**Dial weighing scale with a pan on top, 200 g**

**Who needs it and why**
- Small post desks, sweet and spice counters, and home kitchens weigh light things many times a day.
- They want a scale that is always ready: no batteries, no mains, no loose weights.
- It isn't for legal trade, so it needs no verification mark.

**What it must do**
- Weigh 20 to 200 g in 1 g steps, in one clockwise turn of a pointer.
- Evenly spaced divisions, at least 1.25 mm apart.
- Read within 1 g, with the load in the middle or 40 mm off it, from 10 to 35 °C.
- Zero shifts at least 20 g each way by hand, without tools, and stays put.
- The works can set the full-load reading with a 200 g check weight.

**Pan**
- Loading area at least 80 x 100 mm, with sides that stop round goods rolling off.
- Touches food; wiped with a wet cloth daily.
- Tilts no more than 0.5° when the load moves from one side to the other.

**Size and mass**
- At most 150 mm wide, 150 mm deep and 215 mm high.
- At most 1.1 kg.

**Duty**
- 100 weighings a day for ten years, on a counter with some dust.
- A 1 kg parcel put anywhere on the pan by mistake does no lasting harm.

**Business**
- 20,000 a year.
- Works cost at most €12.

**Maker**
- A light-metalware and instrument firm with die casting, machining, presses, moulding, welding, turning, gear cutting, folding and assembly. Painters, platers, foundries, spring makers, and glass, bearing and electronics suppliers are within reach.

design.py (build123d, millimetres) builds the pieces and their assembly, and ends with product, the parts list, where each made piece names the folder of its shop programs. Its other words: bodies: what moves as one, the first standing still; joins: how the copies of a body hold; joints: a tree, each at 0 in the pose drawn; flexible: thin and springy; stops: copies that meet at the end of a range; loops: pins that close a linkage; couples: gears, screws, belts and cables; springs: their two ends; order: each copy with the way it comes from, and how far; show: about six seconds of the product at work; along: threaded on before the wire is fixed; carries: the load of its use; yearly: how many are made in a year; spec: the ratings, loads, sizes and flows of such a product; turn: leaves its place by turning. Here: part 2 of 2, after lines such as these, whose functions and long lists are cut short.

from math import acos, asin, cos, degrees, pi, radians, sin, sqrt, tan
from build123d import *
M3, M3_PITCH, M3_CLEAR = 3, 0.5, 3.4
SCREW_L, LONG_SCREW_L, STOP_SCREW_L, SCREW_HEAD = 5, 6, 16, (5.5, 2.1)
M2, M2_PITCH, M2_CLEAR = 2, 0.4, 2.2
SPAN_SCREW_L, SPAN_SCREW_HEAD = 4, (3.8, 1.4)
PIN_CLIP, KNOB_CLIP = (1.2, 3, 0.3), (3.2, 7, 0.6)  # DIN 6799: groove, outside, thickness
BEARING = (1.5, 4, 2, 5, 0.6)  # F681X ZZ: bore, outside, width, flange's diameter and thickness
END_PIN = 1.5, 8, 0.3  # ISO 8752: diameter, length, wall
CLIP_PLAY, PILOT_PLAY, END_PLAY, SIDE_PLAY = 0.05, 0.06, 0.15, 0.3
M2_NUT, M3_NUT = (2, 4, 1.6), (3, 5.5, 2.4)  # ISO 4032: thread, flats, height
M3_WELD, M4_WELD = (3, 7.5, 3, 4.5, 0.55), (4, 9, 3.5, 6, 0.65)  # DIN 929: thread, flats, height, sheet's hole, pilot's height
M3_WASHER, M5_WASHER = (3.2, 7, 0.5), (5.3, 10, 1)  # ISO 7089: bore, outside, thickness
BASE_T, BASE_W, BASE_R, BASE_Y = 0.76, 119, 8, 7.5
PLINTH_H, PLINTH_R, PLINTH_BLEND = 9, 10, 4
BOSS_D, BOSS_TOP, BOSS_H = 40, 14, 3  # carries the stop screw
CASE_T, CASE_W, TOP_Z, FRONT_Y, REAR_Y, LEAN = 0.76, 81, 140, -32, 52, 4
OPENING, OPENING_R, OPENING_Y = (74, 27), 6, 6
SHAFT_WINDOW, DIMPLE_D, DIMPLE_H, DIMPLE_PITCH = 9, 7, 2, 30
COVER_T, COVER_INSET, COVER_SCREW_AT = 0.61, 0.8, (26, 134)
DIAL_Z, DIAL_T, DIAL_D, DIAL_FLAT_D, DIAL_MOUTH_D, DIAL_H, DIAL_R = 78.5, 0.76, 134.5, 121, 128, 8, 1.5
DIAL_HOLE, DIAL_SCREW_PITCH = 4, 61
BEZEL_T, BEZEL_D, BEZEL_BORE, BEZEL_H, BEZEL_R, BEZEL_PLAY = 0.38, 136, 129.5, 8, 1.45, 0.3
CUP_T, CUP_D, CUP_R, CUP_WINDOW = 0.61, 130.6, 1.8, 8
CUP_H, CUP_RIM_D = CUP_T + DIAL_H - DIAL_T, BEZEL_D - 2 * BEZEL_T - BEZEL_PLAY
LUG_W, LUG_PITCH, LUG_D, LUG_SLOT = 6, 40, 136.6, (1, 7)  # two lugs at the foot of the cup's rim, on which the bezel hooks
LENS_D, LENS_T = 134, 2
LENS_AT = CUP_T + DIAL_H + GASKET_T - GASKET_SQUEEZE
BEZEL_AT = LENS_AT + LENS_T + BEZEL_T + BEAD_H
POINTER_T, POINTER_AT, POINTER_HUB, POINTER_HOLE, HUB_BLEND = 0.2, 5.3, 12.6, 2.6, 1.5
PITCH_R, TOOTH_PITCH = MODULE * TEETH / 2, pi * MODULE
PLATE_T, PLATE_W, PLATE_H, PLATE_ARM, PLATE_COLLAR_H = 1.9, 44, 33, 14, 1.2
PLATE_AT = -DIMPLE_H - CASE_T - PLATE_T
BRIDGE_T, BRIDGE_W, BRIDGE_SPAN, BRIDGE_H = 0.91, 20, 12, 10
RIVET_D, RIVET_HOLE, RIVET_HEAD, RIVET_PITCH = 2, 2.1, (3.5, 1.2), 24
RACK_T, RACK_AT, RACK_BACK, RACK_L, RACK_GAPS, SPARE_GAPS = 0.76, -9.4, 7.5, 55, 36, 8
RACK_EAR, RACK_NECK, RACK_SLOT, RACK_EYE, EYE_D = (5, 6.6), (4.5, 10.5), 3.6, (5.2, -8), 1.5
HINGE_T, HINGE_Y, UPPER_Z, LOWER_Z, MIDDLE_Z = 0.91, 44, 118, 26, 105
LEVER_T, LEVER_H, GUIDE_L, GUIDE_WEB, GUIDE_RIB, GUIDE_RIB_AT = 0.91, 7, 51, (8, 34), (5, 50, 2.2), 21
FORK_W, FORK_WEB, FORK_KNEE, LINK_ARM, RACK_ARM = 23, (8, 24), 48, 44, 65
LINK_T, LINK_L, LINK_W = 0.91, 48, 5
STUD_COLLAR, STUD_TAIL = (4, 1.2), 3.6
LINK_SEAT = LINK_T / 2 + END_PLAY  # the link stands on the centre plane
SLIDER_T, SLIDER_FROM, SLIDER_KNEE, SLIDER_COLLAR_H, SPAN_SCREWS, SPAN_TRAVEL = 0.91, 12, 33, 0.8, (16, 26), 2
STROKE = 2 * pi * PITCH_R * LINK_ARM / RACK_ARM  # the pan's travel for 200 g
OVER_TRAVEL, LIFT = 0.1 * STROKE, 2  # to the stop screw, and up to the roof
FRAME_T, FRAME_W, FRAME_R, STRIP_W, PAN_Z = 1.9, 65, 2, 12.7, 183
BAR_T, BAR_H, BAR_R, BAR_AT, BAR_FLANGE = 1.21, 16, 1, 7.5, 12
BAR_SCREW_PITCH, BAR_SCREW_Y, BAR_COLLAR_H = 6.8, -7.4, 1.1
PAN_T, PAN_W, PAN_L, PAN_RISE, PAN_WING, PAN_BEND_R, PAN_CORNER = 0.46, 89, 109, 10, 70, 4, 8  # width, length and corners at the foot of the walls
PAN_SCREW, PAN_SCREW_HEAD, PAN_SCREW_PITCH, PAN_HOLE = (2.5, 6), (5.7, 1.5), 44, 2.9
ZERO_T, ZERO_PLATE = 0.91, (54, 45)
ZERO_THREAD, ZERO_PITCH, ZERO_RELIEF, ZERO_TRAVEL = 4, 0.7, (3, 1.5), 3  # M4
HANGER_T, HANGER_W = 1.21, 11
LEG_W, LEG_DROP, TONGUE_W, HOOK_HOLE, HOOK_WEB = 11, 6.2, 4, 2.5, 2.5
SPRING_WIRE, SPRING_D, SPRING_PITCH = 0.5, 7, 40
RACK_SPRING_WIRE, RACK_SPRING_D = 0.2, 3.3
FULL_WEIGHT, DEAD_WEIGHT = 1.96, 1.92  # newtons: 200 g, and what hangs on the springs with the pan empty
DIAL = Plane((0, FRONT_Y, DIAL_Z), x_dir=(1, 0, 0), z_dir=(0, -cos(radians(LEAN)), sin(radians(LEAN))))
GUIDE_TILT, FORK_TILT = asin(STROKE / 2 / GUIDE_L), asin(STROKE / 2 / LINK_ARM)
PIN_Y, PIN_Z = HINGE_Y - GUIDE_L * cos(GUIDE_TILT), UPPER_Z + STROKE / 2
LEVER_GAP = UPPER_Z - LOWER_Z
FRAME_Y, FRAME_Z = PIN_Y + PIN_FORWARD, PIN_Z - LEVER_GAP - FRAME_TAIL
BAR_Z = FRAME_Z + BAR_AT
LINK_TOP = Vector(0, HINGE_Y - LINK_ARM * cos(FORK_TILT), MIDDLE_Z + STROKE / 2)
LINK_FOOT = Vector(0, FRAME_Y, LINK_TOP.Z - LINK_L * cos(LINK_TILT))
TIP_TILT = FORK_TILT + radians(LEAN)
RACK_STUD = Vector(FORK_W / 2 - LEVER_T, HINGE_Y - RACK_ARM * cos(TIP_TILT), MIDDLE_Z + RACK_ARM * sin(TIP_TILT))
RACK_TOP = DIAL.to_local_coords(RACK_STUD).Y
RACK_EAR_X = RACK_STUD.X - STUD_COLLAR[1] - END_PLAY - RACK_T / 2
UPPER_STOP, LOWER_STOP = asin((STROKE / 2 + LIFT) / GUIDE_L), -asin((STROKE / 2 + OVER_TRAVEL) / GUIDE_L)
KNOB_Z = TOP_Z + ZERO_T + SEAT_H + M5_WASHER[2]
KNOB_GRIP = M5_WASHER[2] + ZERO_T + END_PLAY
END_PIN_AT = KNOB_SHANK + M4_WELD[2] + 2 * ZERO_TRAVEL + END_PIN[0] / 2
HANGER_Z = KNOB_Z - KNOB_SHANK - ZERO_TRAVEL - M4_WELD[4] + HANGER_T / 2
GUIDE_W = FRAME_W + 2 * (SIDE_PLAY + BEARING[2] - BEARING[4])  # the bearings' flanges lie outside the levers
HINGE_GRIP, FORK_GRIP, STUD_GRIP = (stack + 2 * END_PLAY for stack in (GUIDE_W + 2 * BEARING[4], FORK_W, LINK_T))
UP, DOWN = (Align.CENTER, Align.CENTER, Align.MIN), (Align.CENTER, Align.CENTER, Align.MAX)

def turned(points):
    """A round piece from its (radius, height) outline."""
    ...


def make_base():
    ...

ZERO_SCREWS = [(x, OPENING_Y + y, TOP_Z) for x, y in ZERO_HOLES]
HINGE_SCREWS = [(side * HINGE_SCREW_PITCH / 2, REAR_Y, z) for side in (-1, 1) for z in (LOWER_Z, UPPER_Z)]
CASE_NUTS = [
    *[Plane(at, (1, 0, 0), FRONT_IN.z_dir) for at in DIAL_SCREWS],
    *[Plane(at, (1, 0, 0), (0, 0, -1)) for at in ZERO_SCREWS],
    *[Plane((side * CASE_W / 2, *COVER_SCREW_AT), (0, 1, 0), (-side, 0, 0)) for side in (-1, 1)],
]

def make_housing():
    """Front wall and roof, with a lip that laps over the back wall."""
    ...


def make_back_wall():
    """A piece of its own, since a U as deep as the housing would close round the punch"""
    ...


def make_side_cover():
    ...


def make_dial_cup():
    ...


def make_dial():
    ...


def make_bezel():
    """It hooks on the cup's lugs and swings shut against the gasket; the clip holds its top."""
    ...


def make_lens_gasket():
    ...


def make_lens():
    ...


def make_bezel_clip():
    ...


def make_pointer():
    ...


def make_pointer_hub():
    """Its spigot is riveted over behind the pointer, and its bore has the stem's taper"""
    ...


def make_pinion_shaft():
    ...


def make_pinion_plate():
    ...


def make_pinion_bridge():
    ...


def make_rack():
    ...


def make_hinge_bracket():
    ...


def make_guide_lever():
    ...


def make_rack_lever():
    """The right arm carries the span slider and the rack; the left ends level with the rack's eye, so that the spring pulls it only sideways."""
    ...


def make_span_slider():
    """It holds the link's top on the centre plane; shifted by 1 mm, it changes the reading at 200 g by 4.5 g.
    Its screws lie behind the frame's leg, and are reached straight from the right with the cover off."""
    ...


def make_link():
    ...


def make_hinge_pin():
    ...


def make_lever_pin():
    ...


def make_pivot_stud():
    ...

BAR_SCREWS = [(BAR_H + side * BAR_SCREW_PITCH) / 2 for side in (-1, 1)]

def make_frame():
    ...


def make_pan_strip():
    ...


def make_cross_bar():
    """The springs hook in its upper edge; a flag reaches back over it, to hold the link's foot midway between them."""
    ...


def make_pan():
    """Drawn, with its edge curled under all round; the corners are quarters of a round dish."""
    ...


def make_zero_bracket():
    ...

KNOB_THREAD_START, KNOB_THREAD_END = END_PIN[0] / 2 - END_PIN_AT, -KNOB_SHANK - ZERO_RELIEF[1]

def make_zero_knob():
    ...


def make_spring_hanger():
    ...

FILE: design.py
SPRING_ENDS = [[Vector(side * SPRING_PITCH / 2, FRAME_Y, z) for z in (BAR_Z + BAR_H - HOOK_WEB - SPRING_WIRE / 2, HANGER_Z + HANGER_T / 2 + SPRING_WIRE)] for side in (-1, 1)]
LEVER_EYE = Vector(LEVER_T / 2 - FORK_W / 2, RACK_STUD.Y, RACK_STUD.Z) + Vector(0, 0, RACK_EYE[1]).rotate(Axis.X, -degrees(TIP_TILT))

RACK_SPRING_ENDS = DIAL.from_local_coords((RACK_EYE[0] - EYE_D / 3, RACK_TOP + RACK_EYE[1], RACK_AT)), LEVER_EYE - Vector(0, HOOK_HOLE / 3, 0)


def coil(d, wire, ends):
    with BuildPart() as spring:
        Cylinder(d / 2, (ends[1] - ends[0]).length, align=UP)
        Hole(d / 2 - wire)
    return spring.part


def make_weighing_spring():
    return coil(SPRING_D, SPRING_WIRE, SPRING_ENDS[0])


def make_rack_spring():
    return coil(RACK_SPRING_D, RACK_SPRING_WIRE, RACK_SPRING_ENDS)


def screw(d, length, head, slot=0.8):
    """A slotted screw with a domed head."""
    r, h = head[0] / 2, head[1]
    with BuildPart() as piece:
        with BuildSketch(Plane.XZ):
            with BuildLine():
                Polyline((0, h), (0, -length), (0.38 * d, -length), (d / 2, 0.12 * d - length), (d / 2, 0), (r, 0), (r, 0.4 * h))
                TangentArc((0, h), (r, 0.4 * h), tangent=(1, 0))
            make_face()
        revolve(axis=Axis.Z)
        with Locations((0, 0, h)):
            Box(2 * r, slot, h / 2, align=DOWN, mode=Mode.SUBTRACT)
    return piece.part


def make_case_screw():
    return screw(M3, SCREW_L, SCREW_HEAD)


def make_long_screw():
    return screw(M3, LONG_SCREW_L, SCREW_HEAD)


def make_pan_screw():
    return screw(*PAN_SCREW, PAN_SCREW_HEAD, 0.6)


def make_span_screw():
    return screw(M2, SPAN_SCREW_L, SPAN_SCREW_HEAD, 0.5)


def make_stop_screw():
    return screw(M3, STOP_SCREW_L, SCREW_HEAD)


def make_rivet():
    grip, (d, h) = PLATE_T + BRIDGE_T, RIVET_HEAD
    with BuildPart() as rivet:
        with BuildSketch(Plane.XZ):
            with BuildLine():
                TangentArc((0, h), (d / 2, 0), tangent=(1, 0))
                Polyline((d / 2, 0), (RIVET_D / 2, 0), (RIVET_D / 2, -grip), (d / 2, -grip))
                TangentArc((0, -grip - h), (d / 2, -grip), tangent=(1, 0))
                Line((0, -grip - h), (0, h))
            make_face()
        revolve(axis=Axis.Z)
    return rivet.part


def nut(d, flats, h):
    with BuildPart() as piece:
        with BuildSketch():
            RegularPolygon(flats / 2, 6, major_radius=False)
            Circle(d / 2, mode=Mode.SUBTRACT)
        extrude(amount=h)
    return piece.part


def weld_nut(d, flats, h, hole, pilot_h):
    """It stands on z = 0, with its pilot in the sheet below."""
    with BuildPart() as piece:
        add(nut(d, flats, h - pilot_h))
        Cylinder((hole - PILOT_PLAY) / 2, pilot_h, align=DOWN)
        Hole(d / 2)
    return piece.part


def washer(bore, d, t):
    return turned([(bore / 2, 0), (d / 2, 0), (d / 2, t), (bore / 2, t)])


def flanged_bearing(bore, d, width, flange_d, flange_t):
    """Its flange stands on z = 0, with the rest below."""
    foot = flange_t - width
    return turned([(bore / 2, foot), (d / 2, foot), (d / 2, 0), (flange_d / 2, 0), (flange_d / 2, flange_t), (bore / 2, flange_t)])


def e_clip(groove, d, t):
    with BuildPart() as piece:
        add(washer(groove, d, t))
        Box(d, 0.85 * groove, 2 * t, align=(Align.MIN, Align.CENTER, Align.CENTER), mode=Mode.SUBTRACT)
    return piece.part


def spring_pin(d, length, wall):
    with BuildPart() as piece:
        Cylinder(d / 2, length)
        chamfer(piece.edges().filter_by(GeomType.CIRCLE), wall / 2)
        Hole(d / 2 - wall)
        Box(d, wall / 2, length, align=(Align.MIN, Align.CENTER, Align.CENTER), mode=Mode.SUBTRACT)
    return piece.part


def facing(at, way, across=None):
    """The place whose z axis points this way."""
    return Plane(at, x_dir=across, z_dir=way).location


def on_dial(depth, x=0, y=0):
    return DIAL.location * Pos(x, y, depth)


RIGHT, LEFT, BACK, FRONT, ABOVE, BELOW = (1, 0, 0), (-1, 0, 0), (0, 1, 0), (0, -1, 0), (0, 0, 1), (0, 0, -1)
HINGES = [(HINGE_Y, UPPER_Z), (HINGE_Y, LOWER_Z), (PIN_Y, PIN_Z), (PIN_Y, PIN_Z - LEVER_GAP)]
STOP_TIP_Z, BASE_NUT_Z = BAR_Z - STROKE - OVER_TRAVEL, PLINTH_H + BOSS_H - BASE_T


def made(folder, material="steel DC01", finish="zinc steel", **more):
    return {"folder": folder, "material": material, "finish": finish, **more}


def slotted(name, d, pitch, length, finish):
    return {"bought": name, "material": "steel", "finish": finish, "threads": [{"male": True, "d": d, "pitch": pitch, "from": [0, 0, 0], "to": [0, 0, -length]}]}


def welded(size, pitch, finish):
    """Weld nuts come plain, and are coated with the piece that they sit on."""
    d, _, h, _, pilot_h = size
    return {"bought": f"hexagon weld nut DIN 929 M{d}", "material": "steel", "finish": finish, "threads": [thread(False, d, pitch, (0, 0, -pilot_h), (0, 0, h - pilot_h))]}


def thread(male, d, pitch, start, end):
    return {"male": male, "d": d, "pitch": pitch, "from": list(start), "to": list(end)}


def copies(name, *numbers):
    return [f"{name}-{n}" for n in numbers]


def put(what, way, travel):
    return {"put": what if isinstance(what, list) else [what], "from": list(way), "travel": travel}


def hinge(name, on, moves, at, axis=RIGHT, **more):
    return {"name": name, "type": "hinge", "on": on, "moves": moves, "at": list(at), "axis": list(axis), **more}


if __name__ == "__main__":
    case_screw, pin_clip, pivot_stud, stud_nut = make_case_screw(), e_clip(*PIN_CLIP), make_pivot_stud(), nut(*M2_NUT)
    cover, guide, hinge_pin, rivet, pan_screw, dial_washer = make_side_cover(), make_guide_lever(), make_hinge_pin(), make_rivet(), make_pan_screw(), washer(*M3_WASHER)
    long_screw, span_screw, m3_weld, spring = make_long_screw(), make_span_screw(), weld_nut(*M3_WELD), make_weighing_spring()
    bearing = flanged_bearing(*BEARING)
    pins = [facing((HINGE_GRIP / 2, *at), LEFT, BELOW) for at in HINGES]
    fork, lever_pin = Location((0, HINGE_Y, MIDDLE_Z), (-degrees(FORK_TILT), 0, 0)), facing((FORK_W / 2 + END_PLAY, HINGE_Y, MIDDLE_Z), LEFT, ABOVE)
    studs = [facing(at + (x, 0, 0), LEFT, FRONT) for at, x in ((RACK_STUD, -STUD_COLLAR[1]), (LINK_FOOT, LINK_SEAT), (LINK_TOP, LINK_SEAT))]
    link = facing((LINK_TOP + LINK_FOOT) / 2 - (LINK_T / 2, 0, 0), RIGHT, LINK_TOP - LINK_FOOT)
    bar_screws = [facing((side * FRAME_W / 2, FRAME_Y + BAR_SCREW_Y, BAR_Z + z), (side, 0, 0), BACK) for side in (-1, 1) for z in BAR_SCREWS]
    rack_pull = RACK_SPRING_ENDS[1] - RACK_SPRING_ENDS[0]
    assembly = Compound(children=[
        Pos(0, BASE_Y, 0) * make_base(),  # Base-1

        facing((0, FRAME_Y, BASE_NUT_Z), BELOW) * m3_weld,  # Base nut-1
        make_housing(),  # Housing-1
        make_back_wall(),  # Back wall-1
        *[at.offset(CASE_T).location * m3_weld for at in CASE_NUTS],  # Case nut
        *[Plane.YZ.offset(x).location * cover for x in (-CASE_W / 2 - COVER_T, CASE_W / 2)],  # Side cover
        *[facing((side * (CASE_W / 2 + COVER_T), *COVER_SCREW_AT), (side, 0, 0)) * case_screw for side in (-1, 1)],  # Cover screw
        on_dial(0) * make_dial_cup(),  # Dial cup-1
        on_dial(CUP_T) * make_dial(),  # Dial-1
        *[on_dial(CUP_T + DIAL_T, side * DIAL_SCREW_PITCH / 2) * dial_washer for side in (-1, 1)],  # Dial washer
        *[on_dial(CUP_T + DIAL_T + M3_WASHER[2], side * DIAL_SCREW_PITCH / 2) * Rot(Z=turn) * long_screw for side, turn in ((-1, -30), (1, 75))],  # Dial screw
        on_dial(CUP_T + DIAL_H) * make_lens_gasket(),  # Lens gasket-1
        on_dial(LENS_AT) * make_lens(),  # Lens-1
        on_dial(BEZEL_AT) * Rot(X=180) * make_bezel(),  # Bezel-1
        on_dial(0, 0, BEZEL_D / 2) * make_bezel_clip(),  # Bezel clip-1
        on_dial(POINTER_AT) * make_pointer(),  # Pointer-1
        on_dial(POINTER_AT + POINTER_T) * make_pointer_hub(),  # Pointer hub-1
        on_dial(0) * make_pinion_shaft(),  # Pinion shaft-1
        on_dial(PLATE_AT) * make_pinion_plate(),  # Pinion plate-1
        on_dial(PLATE_AT) * make_pinion_bridge(),  # Pinion bridge-1
        *[on_dial(PLATE_AT + PLATE_T, 0, side * RIVET_PITCH / 2) * rivet for side in (-1, 1)],  # Rivet
        *[on_dial(-DIMPLE_H, side * DIMPLE_PITCH / 2) * case_screw for side in (-1, 1)],  # Carrier screw
        on_dial(RACK_AT, 0, RACK_TOP) * make_rack(),  # Rack-1
        facing((0, REAR_Y - CASE_T, LOWER_Z), FRONT, RIGHT) * make_hinge_bracket(),  # Hinge bracket-1

        *[facing((x, y - CASE_T - HINGE_T, z), FRONT, RIGHT) * m3_weld for x, y, z in HINGE_SCREWS],  # Hinge nut
        *[facing(at, BACK) * case_screw for at in HINGE_SCREWS],  # Hinge screw
        *[Location((0, HINGE_Y, z), (-degrees(GUIDE_TILT), 0, 0)) * guide for z in (UPPER_Z, LOWER_Z)],  # Guide lever
        *[facing((side * GUIDE_W / 2, *at), (side, 0, 0)) * bearing for at in HINGES for side in (-1, 1)],  # Guide bearing
        *[place * hinge_pin for place in pins],  # Hinge pin
        *[place * Pos(Z=HINGE_GRIP) * pin_clip for place in pins],  # Hinge clip
        fork * make_rack_lever(),  # Rack lever-1
        fork * make_span_slider(),  # Span slider-1
        *[fork * facing((FORK_W / 2, -y, 0), RIGHT, BACK) * span_screw for y in SPAN_SCREWS],  # Span screw
        lever_pin * make_lever_pin(),  # Lever pin-1
        lever_pin * Pos(Z=FORK_GRIP) * pin_clip,  # Lever clip-1
        *[place * pivot_stud for place in studs],  # Pivot stud
        *[place * Pos(Z=-STUD_COLLAR[1] - t - M2_NUT[2]) * stud_nut for place, t in zip(studs, (LEVER_T, BAR_T, SLIDER_T))],  # Stud nut
        *[place * Pos(Z=STUD_GRIP) * pin_clip for place in studs],  # Stud clip
        link * make_link(),  # Link-1
        Pos(0, FRAME_Y, FRAME_Z) * make_frame(),  # Frame-1
        Pos(0, FRAME_Y, PAN_Z) * make_pan_strip(),  # Pan strip-1
        Pos(0, FRAME_Y, BAR_Z) * make_cross_bar(),  # Cross bar-1
        *[place * long_screw for place in bar_screws],  # Bar screw
        Pos(0, FRAME_Y, PAN_Z) * make_pan(),  # Pan-1
        *[Pos(side * PAN_SCREW_PITCH / 2, FRAME_Y, PAN_Z + PAN_T) * pan_screw for side in (-1, 1)],  # Pan screw
        Pos(0, OPENING_Y, TOP_Z) * make_zero_bracket(),  # Zero bracket-1
        *[Pos(x, y, z + ZERO_T) * case_screw for x, y, z in ZERO_SCREWS],  # Bracket screw
        Pos(0, FRAME_Y, KNOB_Z - M5_WASHER[2]) * washer(*M5_WASHER),  # Knob washer-1
        Pos(0, FRAME_Y, KNOB_Z) * make_zero_knob(),  # Zero knob-1
        Pos(0, FRAME_Y, KNOB_Z - KNOB_GRIP - KNOB_CLIP[2]) * e_clip(*KNOB_CLIP),  # Knob clip-1
        facing((0, FRAME_Y, KNOB_Z - END_PIN_AT), BACK, BELOW) * spring_pin(*END_PIN),  # End pin-1
        Pos(0, FRAME_Y, HANGER_Z) * make_spring_hanger(),  # Spring hanger-1
        facing((0, FRAME_Y, HANGER_Z - HANGER_T / 2), BELOW, RIGHT) * weld_nut(*M4_WELD),  # Hanger nut-1
        *[facing(foot, ABOVE, BACK) * spring for foot, _ in SPRING_ENDS],  # Weighing spring
        facing(RACK_SPRING_ENDS[0], rack_pull, rack_pull.cross(DIAL.y_dir)) * make_rack_spring(),  # Rack spring-1
        facing((0, FRAME_Y, STOP_TIP_Z - STOP_SCREW_L), BELOW) * make_stop_screw(),  # Stop screw-1
        facing((0, FRAME_Y, BASE_NUT_Z - M3_WELD[2] + M3_WELD[4]), BELOW) * nut(*M3_NUT),  # Stop nut-1
    ])

GREEN, PIN_STEEL, HEADING_BRASS = "#b4d2b0 paint", "stainless steel 304", "brass C260"
E_CLIP = {"bought": f"E-clip DIN 6799 {PIN_CLIP[0]}", "material": "spring steel", "finish": "blackened steel"}
M3_SCREW, M3_LONG, M3_STOP = ((f"slotted round-head screw M3 x {n}", M3, M3_PITCH, n) for n in (SCREW_L, LONG_SCREW_L, STOP_SCREW_L))
OUT, IN, ALONG = DIAL.z_dir, -DIAL.z_dir, DIAL.y_dir
FULL_LOAD, TOP_STOP, BOTTOM_STOP = degrees(2 * GUIDE_TILT), degrees(GUIDE_TILT - UPPER_STOP), degrees(GUIDE_TILT - LOWER_STOP)
LUG_LINE = DIAL.from_local_coords((0, -sqrt(BEZEL_D**2 - LUG_PITCH**2) / 2, CUP_H - CUP_T))
ZERO_TURN = 360 * ZERO_TRAVEL / ZERO_PITCH

product = {
    "name": "Top-pan dial scale, 200 g",
    "yearly": 20000,
    "pieces": {
        "Base": made("base", finish=GREEN),
        "Housing": made("housing", finish=GREEN),
        "Back wall": made("back_wall", finish=GREEN),
        "Side cover": made("side_cover", finish=GREEN),
        "Dial cup": made("dial_cup", finish=GREEN),
        "Dial": made("dial", finish="#f4f0e4 paint"),
        "Bezel": made("bezel", finish="chrome"),
        "Lens gasket": made("lens_gasket", "foam", "#d8c8a0 plastic"),
        "Bezel clip": made("bezel_clip", "spring steel", "blackened steel", flexible=True),
        "Pointer": made("pointer", "aluminium 5052-H32", "#b5363c paint"),
        "Pointer hub": made("pointer_hub", HEADING_BRASS, "brass", set=True),
        "Pinion shaft": made("pinion_shaft", "brass C360", "brass"),
        "Pinion plate": made("pinion_plate"),
        "Pinion bridge": made("pinion_bridge"),
        "Rack": made("rack"),
        "Hinge bracket": made("hinge_bracket"),
        "Guide lever": made("guide_lever"),
        "Rack lever": made("rack_lever"),
        "Span slider": made("span_slider"),
        "Link": made("link"),
        "Hinge pin": made("hinge_pin", PIN_STEEL, "stainless steel"),
        "Lever pin": made("lever_pin", PIN_STEEL, "stainless steel"),
        "Pivot stud": made("pivot_stud", HEADING_BRASS, "brass"),
        "Frame": made("frame", finish=GREEN),
        "Pan strip": made("pan_strip", finish=GREEN),
        "Cross bar": made("cross_bar"),
        "Pan": made("pan", "stainless steel 304", "stainless steel"),
        "Zero bracket": made("zero_bracket", finish=GREEN),
        "Zero knob": made("zero_knob", "free-cutting steel 11SMnPb30", "blackened steel", threads=[thread(True, ZERO_THREAD, ZERO_PITCH, (0, 0, KNOB_THREAD_START), (0, 0, KNOB_THREAD_END))]),
        "Spring hanger": made("spring_hanger"),
        "Weighing spring": made("weighing_spring", "spring steel Ni-Span-C", "nickel"),
        "Rack spring": made("rack_spring", "stainless steel 304", "stainless steel"),
        "Lens": {"bought": f"glass disc {LENS_D} x {LENS_T}", "material": "glass", "finish": "clear", "grams": 70},
        "Dial screw": slotted(*M3_LONG, "nickel"),
        "Cover screw": slotted(*M3_SCREW, GREEN),
        "Bracket screw": slotted(*M3_SCREW, GREEN),
        "Hinge screw": slotted(*M3_SCREW, "zinc steel"),
        "Carrier screw": slotted(*M3_SCREW, "zinc steel"),
        "Bar screw": slotted(*M3_LONG, "zinc steel"),
        "Pan screw": {**slotted("slotted truss-head screw M2.5 x 6", PAN_SCREW[0], 0.45, PAN_SCREW[1], "stainless steel"), "material": "stainless steel 304"},
        "Span screw": slotted(f"slotted round-head screw M2 x {SPAN_SCREW_L}", M2, M2_PITCH, SPAN_SCREW_L, "zinc steel"),
        "Stop screw": slotted(*M3_STOP, "zinc steel"),
        "Base nut": welded(M3_WELD, M3_PITCH, GREEN),
        "Case nut": welded(M3_WELD, M3_PITCH, GREEN),
        "Hinge nut": welded(M3_WELD, M3_PITCH, "zinc steel"),
        "Hanger nut": welded(M4_WELD, ZERO_PITCH, "zinc steel"),
        "Stop nut": {"bought": "ISO4032 M3"},
        "Stud nut": {"bought": "ISO4032 M2"},
        "Dial washer": {"bought": "ISO7089 M3", "finish": "nickel"},
        "Knob washer": {"bought": "ISO7089 M5", "finish": GREEN},
        "Hinge clip": E_CLIP,
        "Lever clip": E_CLIP,
        "Stud clip": E_CLIP,
        "Knob clip": {"bought": "DIN6799 3.2"},
        "Guide bearing": {"bought": "flanged ball bearing F681X ZZ, 1.5 x 4 x 2, stainless, oiled", "material": "stainless steel 440C", "finish": "stainless steel"},
        "End pin": {"bought": "slotted spring pin ISO 8752 1.5 x 8, heavy duty, 1.58 kN", "material": "spring steel", "finish": "blackened steel", "flexible": True},
        "Rivet": {"bought": f"RIVET {RIVET_D}x{PLATE_T + BRIDGE_T:g}"},
    },
    "bodies": {  # hinge and lever pins lie loose in both pieces that they join, and are counted with one
        "case": ["Base-1"],
        "upper lever": ["Guide lever-1", *copies("Guide bearing", 1, 2, 5, 6)],
        "lower lever": ["Guide lever-2", *copies("Guide bearing", 3, 4, 7, 8)],
        "pan": ["Frame-1", "Pan strip-1", "Pan-1", "Cross bar-1", *copies("Pan screw", 1, 2), *copies("Bar screw", 1, 2, 3, 4),
                *copies("Hinge pin", 3, 4), *copies("Hinge clip", 3, 4), "Pivot stud-2", "Stud nut-2", "Stud clip-2"],
        "rack lever": ["Rack lever-1", "Span slider-1", *copies("Span screw", 1, 2), *copies("Pivot stud", 1, 3), *copies("Stud nut", 1, 3), *copies("Stud clip", 1, 3)],
        "link": ["Link-1"],
        "rack": ["Rack-1"],
        "pointer": ["Pinion shaft-1", "Pointer-1", "Pointer hub-1"],
        "knob": ["Zero knob-1", "Knob clip-1", "End pin-1"],
        "hanger": ["Spring hanger-1", "Hanger nut-1"],
    },
    "joins": [
        ["Housing-1", "Base-1", "weld"],  # spot welds
        *[["Back wall-1", other, "weld"] for other in ("Housing-1", "Base-1")],  # spot welds
        ["Dial cup-1", "Housing-1", "weld"],  # spot welds
        ["Pan strip-1", "Frame-1", "weld"],  # spot weld
        ["Base nut-1", "Base-1", "weld"],  # projection welds, as on all weld nuts
        *[[name, "Housing-1", "weld"] for name in copies("Case nut", *range(1, 9))],
        *[[name, "Hinge bracket-1", "weld"] for name in copies("Hinge nut", 1, 2, 3, 4)],
        ["Hanger nut-1", "Spring hanger-1", "weld"],
        ["Pointer hub-1", "Pointer-1", "stake"],
        ["Pointer hub-1", "Pinion shaft-1", "press"],  # taper seat, dry, pushed home with 100 N against the shaft's rear end
        ["End pin-1", "Zero knob-1", "press"],
        *[[name, "Guide lever-1", "press"] for name in copies("Guide bearing", 1, 2, 5, 6)],
        *[[name, "Guide lever-2", "press"] for name in copies("Guide bearing", 3, 4, 7, 8)],
        ["Bezel clip-1", "Dial cup-1", "snap"],
    ],
    "joints": [
        hinge("weigh", "case", "upper lever", (0, *HINGES[0]), range=[TOP_STOP, BOTTOM_STOP], holds_by="load"),
        hinge("lower lever", "case", "lower lever", (0, *HINGES[1])),
        hinge("pan", "upper lever", "pan", (0, *HINGES[2])),
        hinge("rack lever", "case", "rack lever", (0, HINGE_Y, MIDDLE_Z)),
        hinge("link", "rack lever", "link", LINK_TOP),
        # The rack hangs on its stud and rocks by under a degree in its guides
        {"name": "rack", "type": "slide", "on": "case", "moves": "rack", "at": list(DIAL.from_local_coords((RACK_EYE[0], 0, RACK_AT))), "axis": list(-ALONG)},
        hinge("pointer", "case", "pointer", DIAL.origin, IN),
        hinge("zero", "case", "knob", (0, FRAME_Y, KNOB_Z), BELOW, range=[-ZERO_TURN, ZERO_TURN], holds_by=["Zero knob-1", "Hanger nut-1"]),
        {"name": "hanger", "type": "slide", "on": "case", "moves": "hanger", "at": [0, FRAME_Y, HANGER_Z], "axis": list(ABOVE), "range": [-ZERO_TRAVEL, ZERO_TRAVEL]},
    ],
    "loops": [
        {"between": ["lower lever", "pan"], "at": [0, *HINGES[3]], "axis": RIGHT},
        {"between": ["link", "pan"], "at": list(LINK_FOOT), "axis": RIGHT},
        {"between": ["rack", "rack lever"], "type": "slot", "at": [RACK_EAR_X, RACK_STUD.Y, RACK_STUD.Z], "axis": RIGHT, "along": list(OUT)},
    ],
    "couples": [  # the hanger also carries pan and pointer with it, through the weighing springs
        {"follows": "pointer", "drive": "rack", "ratio": degrees(1 / PITCH_R), "between": ["Pinion shaft-1", "Rack-1"]},
        {"follows": "hanger", "drive": "zero", "ratio": ZERO_PITCH / 360, "between": ["Hanger nut-1", "Zero knob-1"]},
    ],
    "stops": [
        {"joint": "weigh", "at": TOP_STOP, "between": ["Frame-1", "Housing-1"]},
        {"joint": "weigh", "at": BOTTOM_STOP, "between": ["Cross bar-1", "Stop screw-1"]},
        {"joint": "hanger", "at": -ZERO_TRAVEL, "between": ["Hanger nut-1", "End pin-1"]},
        {"joint": "hanger", "at": ZERO_TRAVEL, "between": ["Hanger nut-1", "Zero knob-1"]},
    ],
    "springs": [
        *[{"copy": f"Weighing spring-{n}", "from": ["pan", list(foot)], "to": ["hanger", list(top)]} for n, (foot, top) in enumerate(SPRING_ENDS, 1)],
        {"copy": "Rack spring-1", "from": ["rack", list(RACK_SPRING_ENDS[0])], "to": ["rack lever", list(RACK_SPRING_ENDS[1])]},
    ],
    "order": [
        {"put": ["Base-1"]},
        put("Base nut-1", BELOW, 15),
        {"group": "housing", "steps": [
            {"put": ["Housing-1"]},
            put(copies("Case nut", 1, 2), IN, 10), put(copies("Case nut", 3, 4, 5, 6), BELOW, 15),
            put("Case nut-7", RIGHT, 10), put("Case nut-8", LEFT, 10),
            put("Back wall-1", BELOW, 20)]},
        put("@housing", ABOVE, 20),
        put("Dial cup-1", OUT, 30),
        {"group": "stop", "steps": [{"put": ["Stop screw-1"]}, put("Stop nut-1", ABOVE, 12)]},
        put("@stop", BELOW, 20),
        {"group": "upper guide", "steps": [
            {"put": ["Guide lever-1"]},
            put(copies("Guide bearing", 1, 5), LEFT, 6), put(copies("Guide bearing", 2, 6), RIGHT, 6)]},
        {"group": "lower guide", "steps": [
            {"put": ["Guide lever-2"]},
            put(copies("Guide bearing", 3, 7), LEFT, 6), put(copies("Guide bearing", 4, 8), RIGHT, 6)]},
        {"group": "guide", "steps": [
            {"put": ["Hinge bracket-1"]},
            put(copies("Hinge nut", 1, 2, 3, 4), FRONT, 15),
            put("@upper guide", FRONT, 20),
            put("@lower guide", FRONT, 20),
            put(copies("Hinge pin", 1, 2), RIGHT, 75),
            put(copies("Hinge clip", 1, 2), ABOVE, 8)]},
        {"put": ["@guide"], "path": [[0, -8, 0], [90, 0, 0]]},

        put(copies("Hinge screw", 1, 2, 3, 4), BACK, 10),
        {"group": "slider", "steps": [{"put": ["Span slider-1"]}, put("Pivot stud-3", LEFT, 6), put("Stud nut-3", RIGHT, 6)]},
        {"group": "rack lever", "steps": [
            {"put": ["Rack lever-1"]},
            put("Pivot stud-1", LEFT, 6), put("Stud nut-1", RIGHT, 6),
            put("@slider", BELOW, 15), put(copies("Span screw", 1, 2), RIGHT, 6)]},
        {"put": ["@rack lever"], "path": [[0, -1.3, 0], [0, 0, -35], [70, 0, 0]]},
        put("Lever pin-1", RIGHT, 60),
        put("Lever clip-1", BELOW, 8),
        {"group": "carrier", "steps": [
            {"put": ["Pinion bridge-1"]},
            put("Rack-1", ALONG, 30),
            put("Pinion shaft-1", OUT, 20),
            put("Pinion plate-1", OUT, 20),
            put(copies("Rivet", 1, 2), OUT, 10)]},
        {"put": ["@carrier"], "path": [[-2.9, 0, 0], list(14 * IN), [0, 0, -17], [-70, 0, 0]]},
        put(copies("Carrier screw", 1, 2), OUT, 20),
        put("Stud clip-1", BACK, 8),
        put("Rack spring-1", BELOW, 10),  # stretched, and hooked in the rack's eye and the lever's left arm
        {"group": "zero", "steps": [
            {"put": ["Spring hanger-1"]},
            put("Hanger nut-1", BELOW, 10),
            put(copies("Weighing spring", 1, 2), BELOW, 15),
            {"put": ["Zero bracket-1"], "path": [[0, 3, 0], [0, 0, 20]]},
            put("Knob washer-1", ABOVE, 5),
            put("Zero knob-1", ABOVE, 25),
            {"put": ["Knob clip-1"], "path": [[-6, 0, 0], [0, 0, -5], [0, -30, 0]]},
            put("End pin-1", FRONT, 30)]},
        put("@zero", ABOVE, 100),
        put(copies("Bracket screw", 1, 2, 3, 4), ABOVE, 10),
        {"group": "frame", "steps": [{"put": ["Frame-1"]}, put("Pan strip-1", BELOW, 10)]},
        {"put": ["@frame"], "path": [[0, 3.5, 0], [0, 0, 125]]},
        put(copies("Hinge pin", 3, 4), RIGHT, 80),
        put(copies("Hinge clip", 3, 4), ABOVE, 8),
        {"group": "cross bar", "steps": [{"put": ["Cross bar-1"]}, put("Pivot stud-2", LEFT, 6), put("Stud nut-2", RIGHT, 6)]},
        {"put": ["@cross bar"], "path": [[0, 20, 4], [80, 0, 0]]},  # the springs are hooked in once it is screwed fast
        put(copies("Bar screw", 1, 2), LEFT, 20),
        put(copies("Bar screw", 3, 4), RIGHT, 20),
        {"put": ["Link-1"], "path": [[-4, 0, 0], [0, 13, 0], [0, 0, -12], [-50, 0, 0]]},
        {"put": copies("Stud clip", 2, 3), "path": [[0, 13, 0], [0, 0, -12], [-50, 0, 0]]},
        put("Pan-1", ABOVE, 10),
        put(copies("Pan screw", 1, 2), ABOVE, 10),
        put("Dial-1", OUT, 20),
        put(copies("Dial washer", 1, 2), OUT, 15),
        put(copies("Dial screw", 1, 2), OUT, 15),
        {"group": "pointer", "steps": [{"put": ["Pointer-1"]}, put("Pointer hub-1", OUT, 5)]},
        put("@pointer", OUT, 15),
        {"group": "bezel", "steps": [{"put": ["Bezel-1"]}, put("Lens-1", IN, 15), put("Lens gasket-1", IN, 15)]},
        {"put": ["@bezel"], "turn": {"at": list(LUG_LINE), "axis": RIGHT, "angle": 3}, "path": [list(-0.9 * ALONG), list(15 * OUT)]},
        put("Bezel clip-1", ALONG, 10),
        put(copies("Side cover", 1, 2), ABOVE, 6),
        put("Cover screw-1", LEFT, 10),
        put("Cover screw-2", RIGHT, 10),
    ],
    "show": [
        {"move": {"zero": -180, "weigh": FULL_LOAD * ZERO_PITCH / 2 / STROKE}, "seconds": 0.7},  # half a turn of the knob is 5 g
        {"move": {"zero": 0, "weigh": 0}, "seconds": 0.7},
        {"move": {"weigh": FULL_LOAD / 4}, "seconds": 1},
        {"move": {"weigh": FULL_LOAD}, "seconds": 2},
        {"move": {"weigh": 0}, "seconds": 1.8},
    ],
    "carries": [{"on": ["Pan-1"], "newtons": FULL_WEIGHT}],
    "spec": {"size": [BEZEL_D, None, PAN_Z + PAN_RISE], "grams": 950, "loads": [{"on": "Pan-1", "newtons": FULL_WEIGHT, "way": BELOW}]},
}
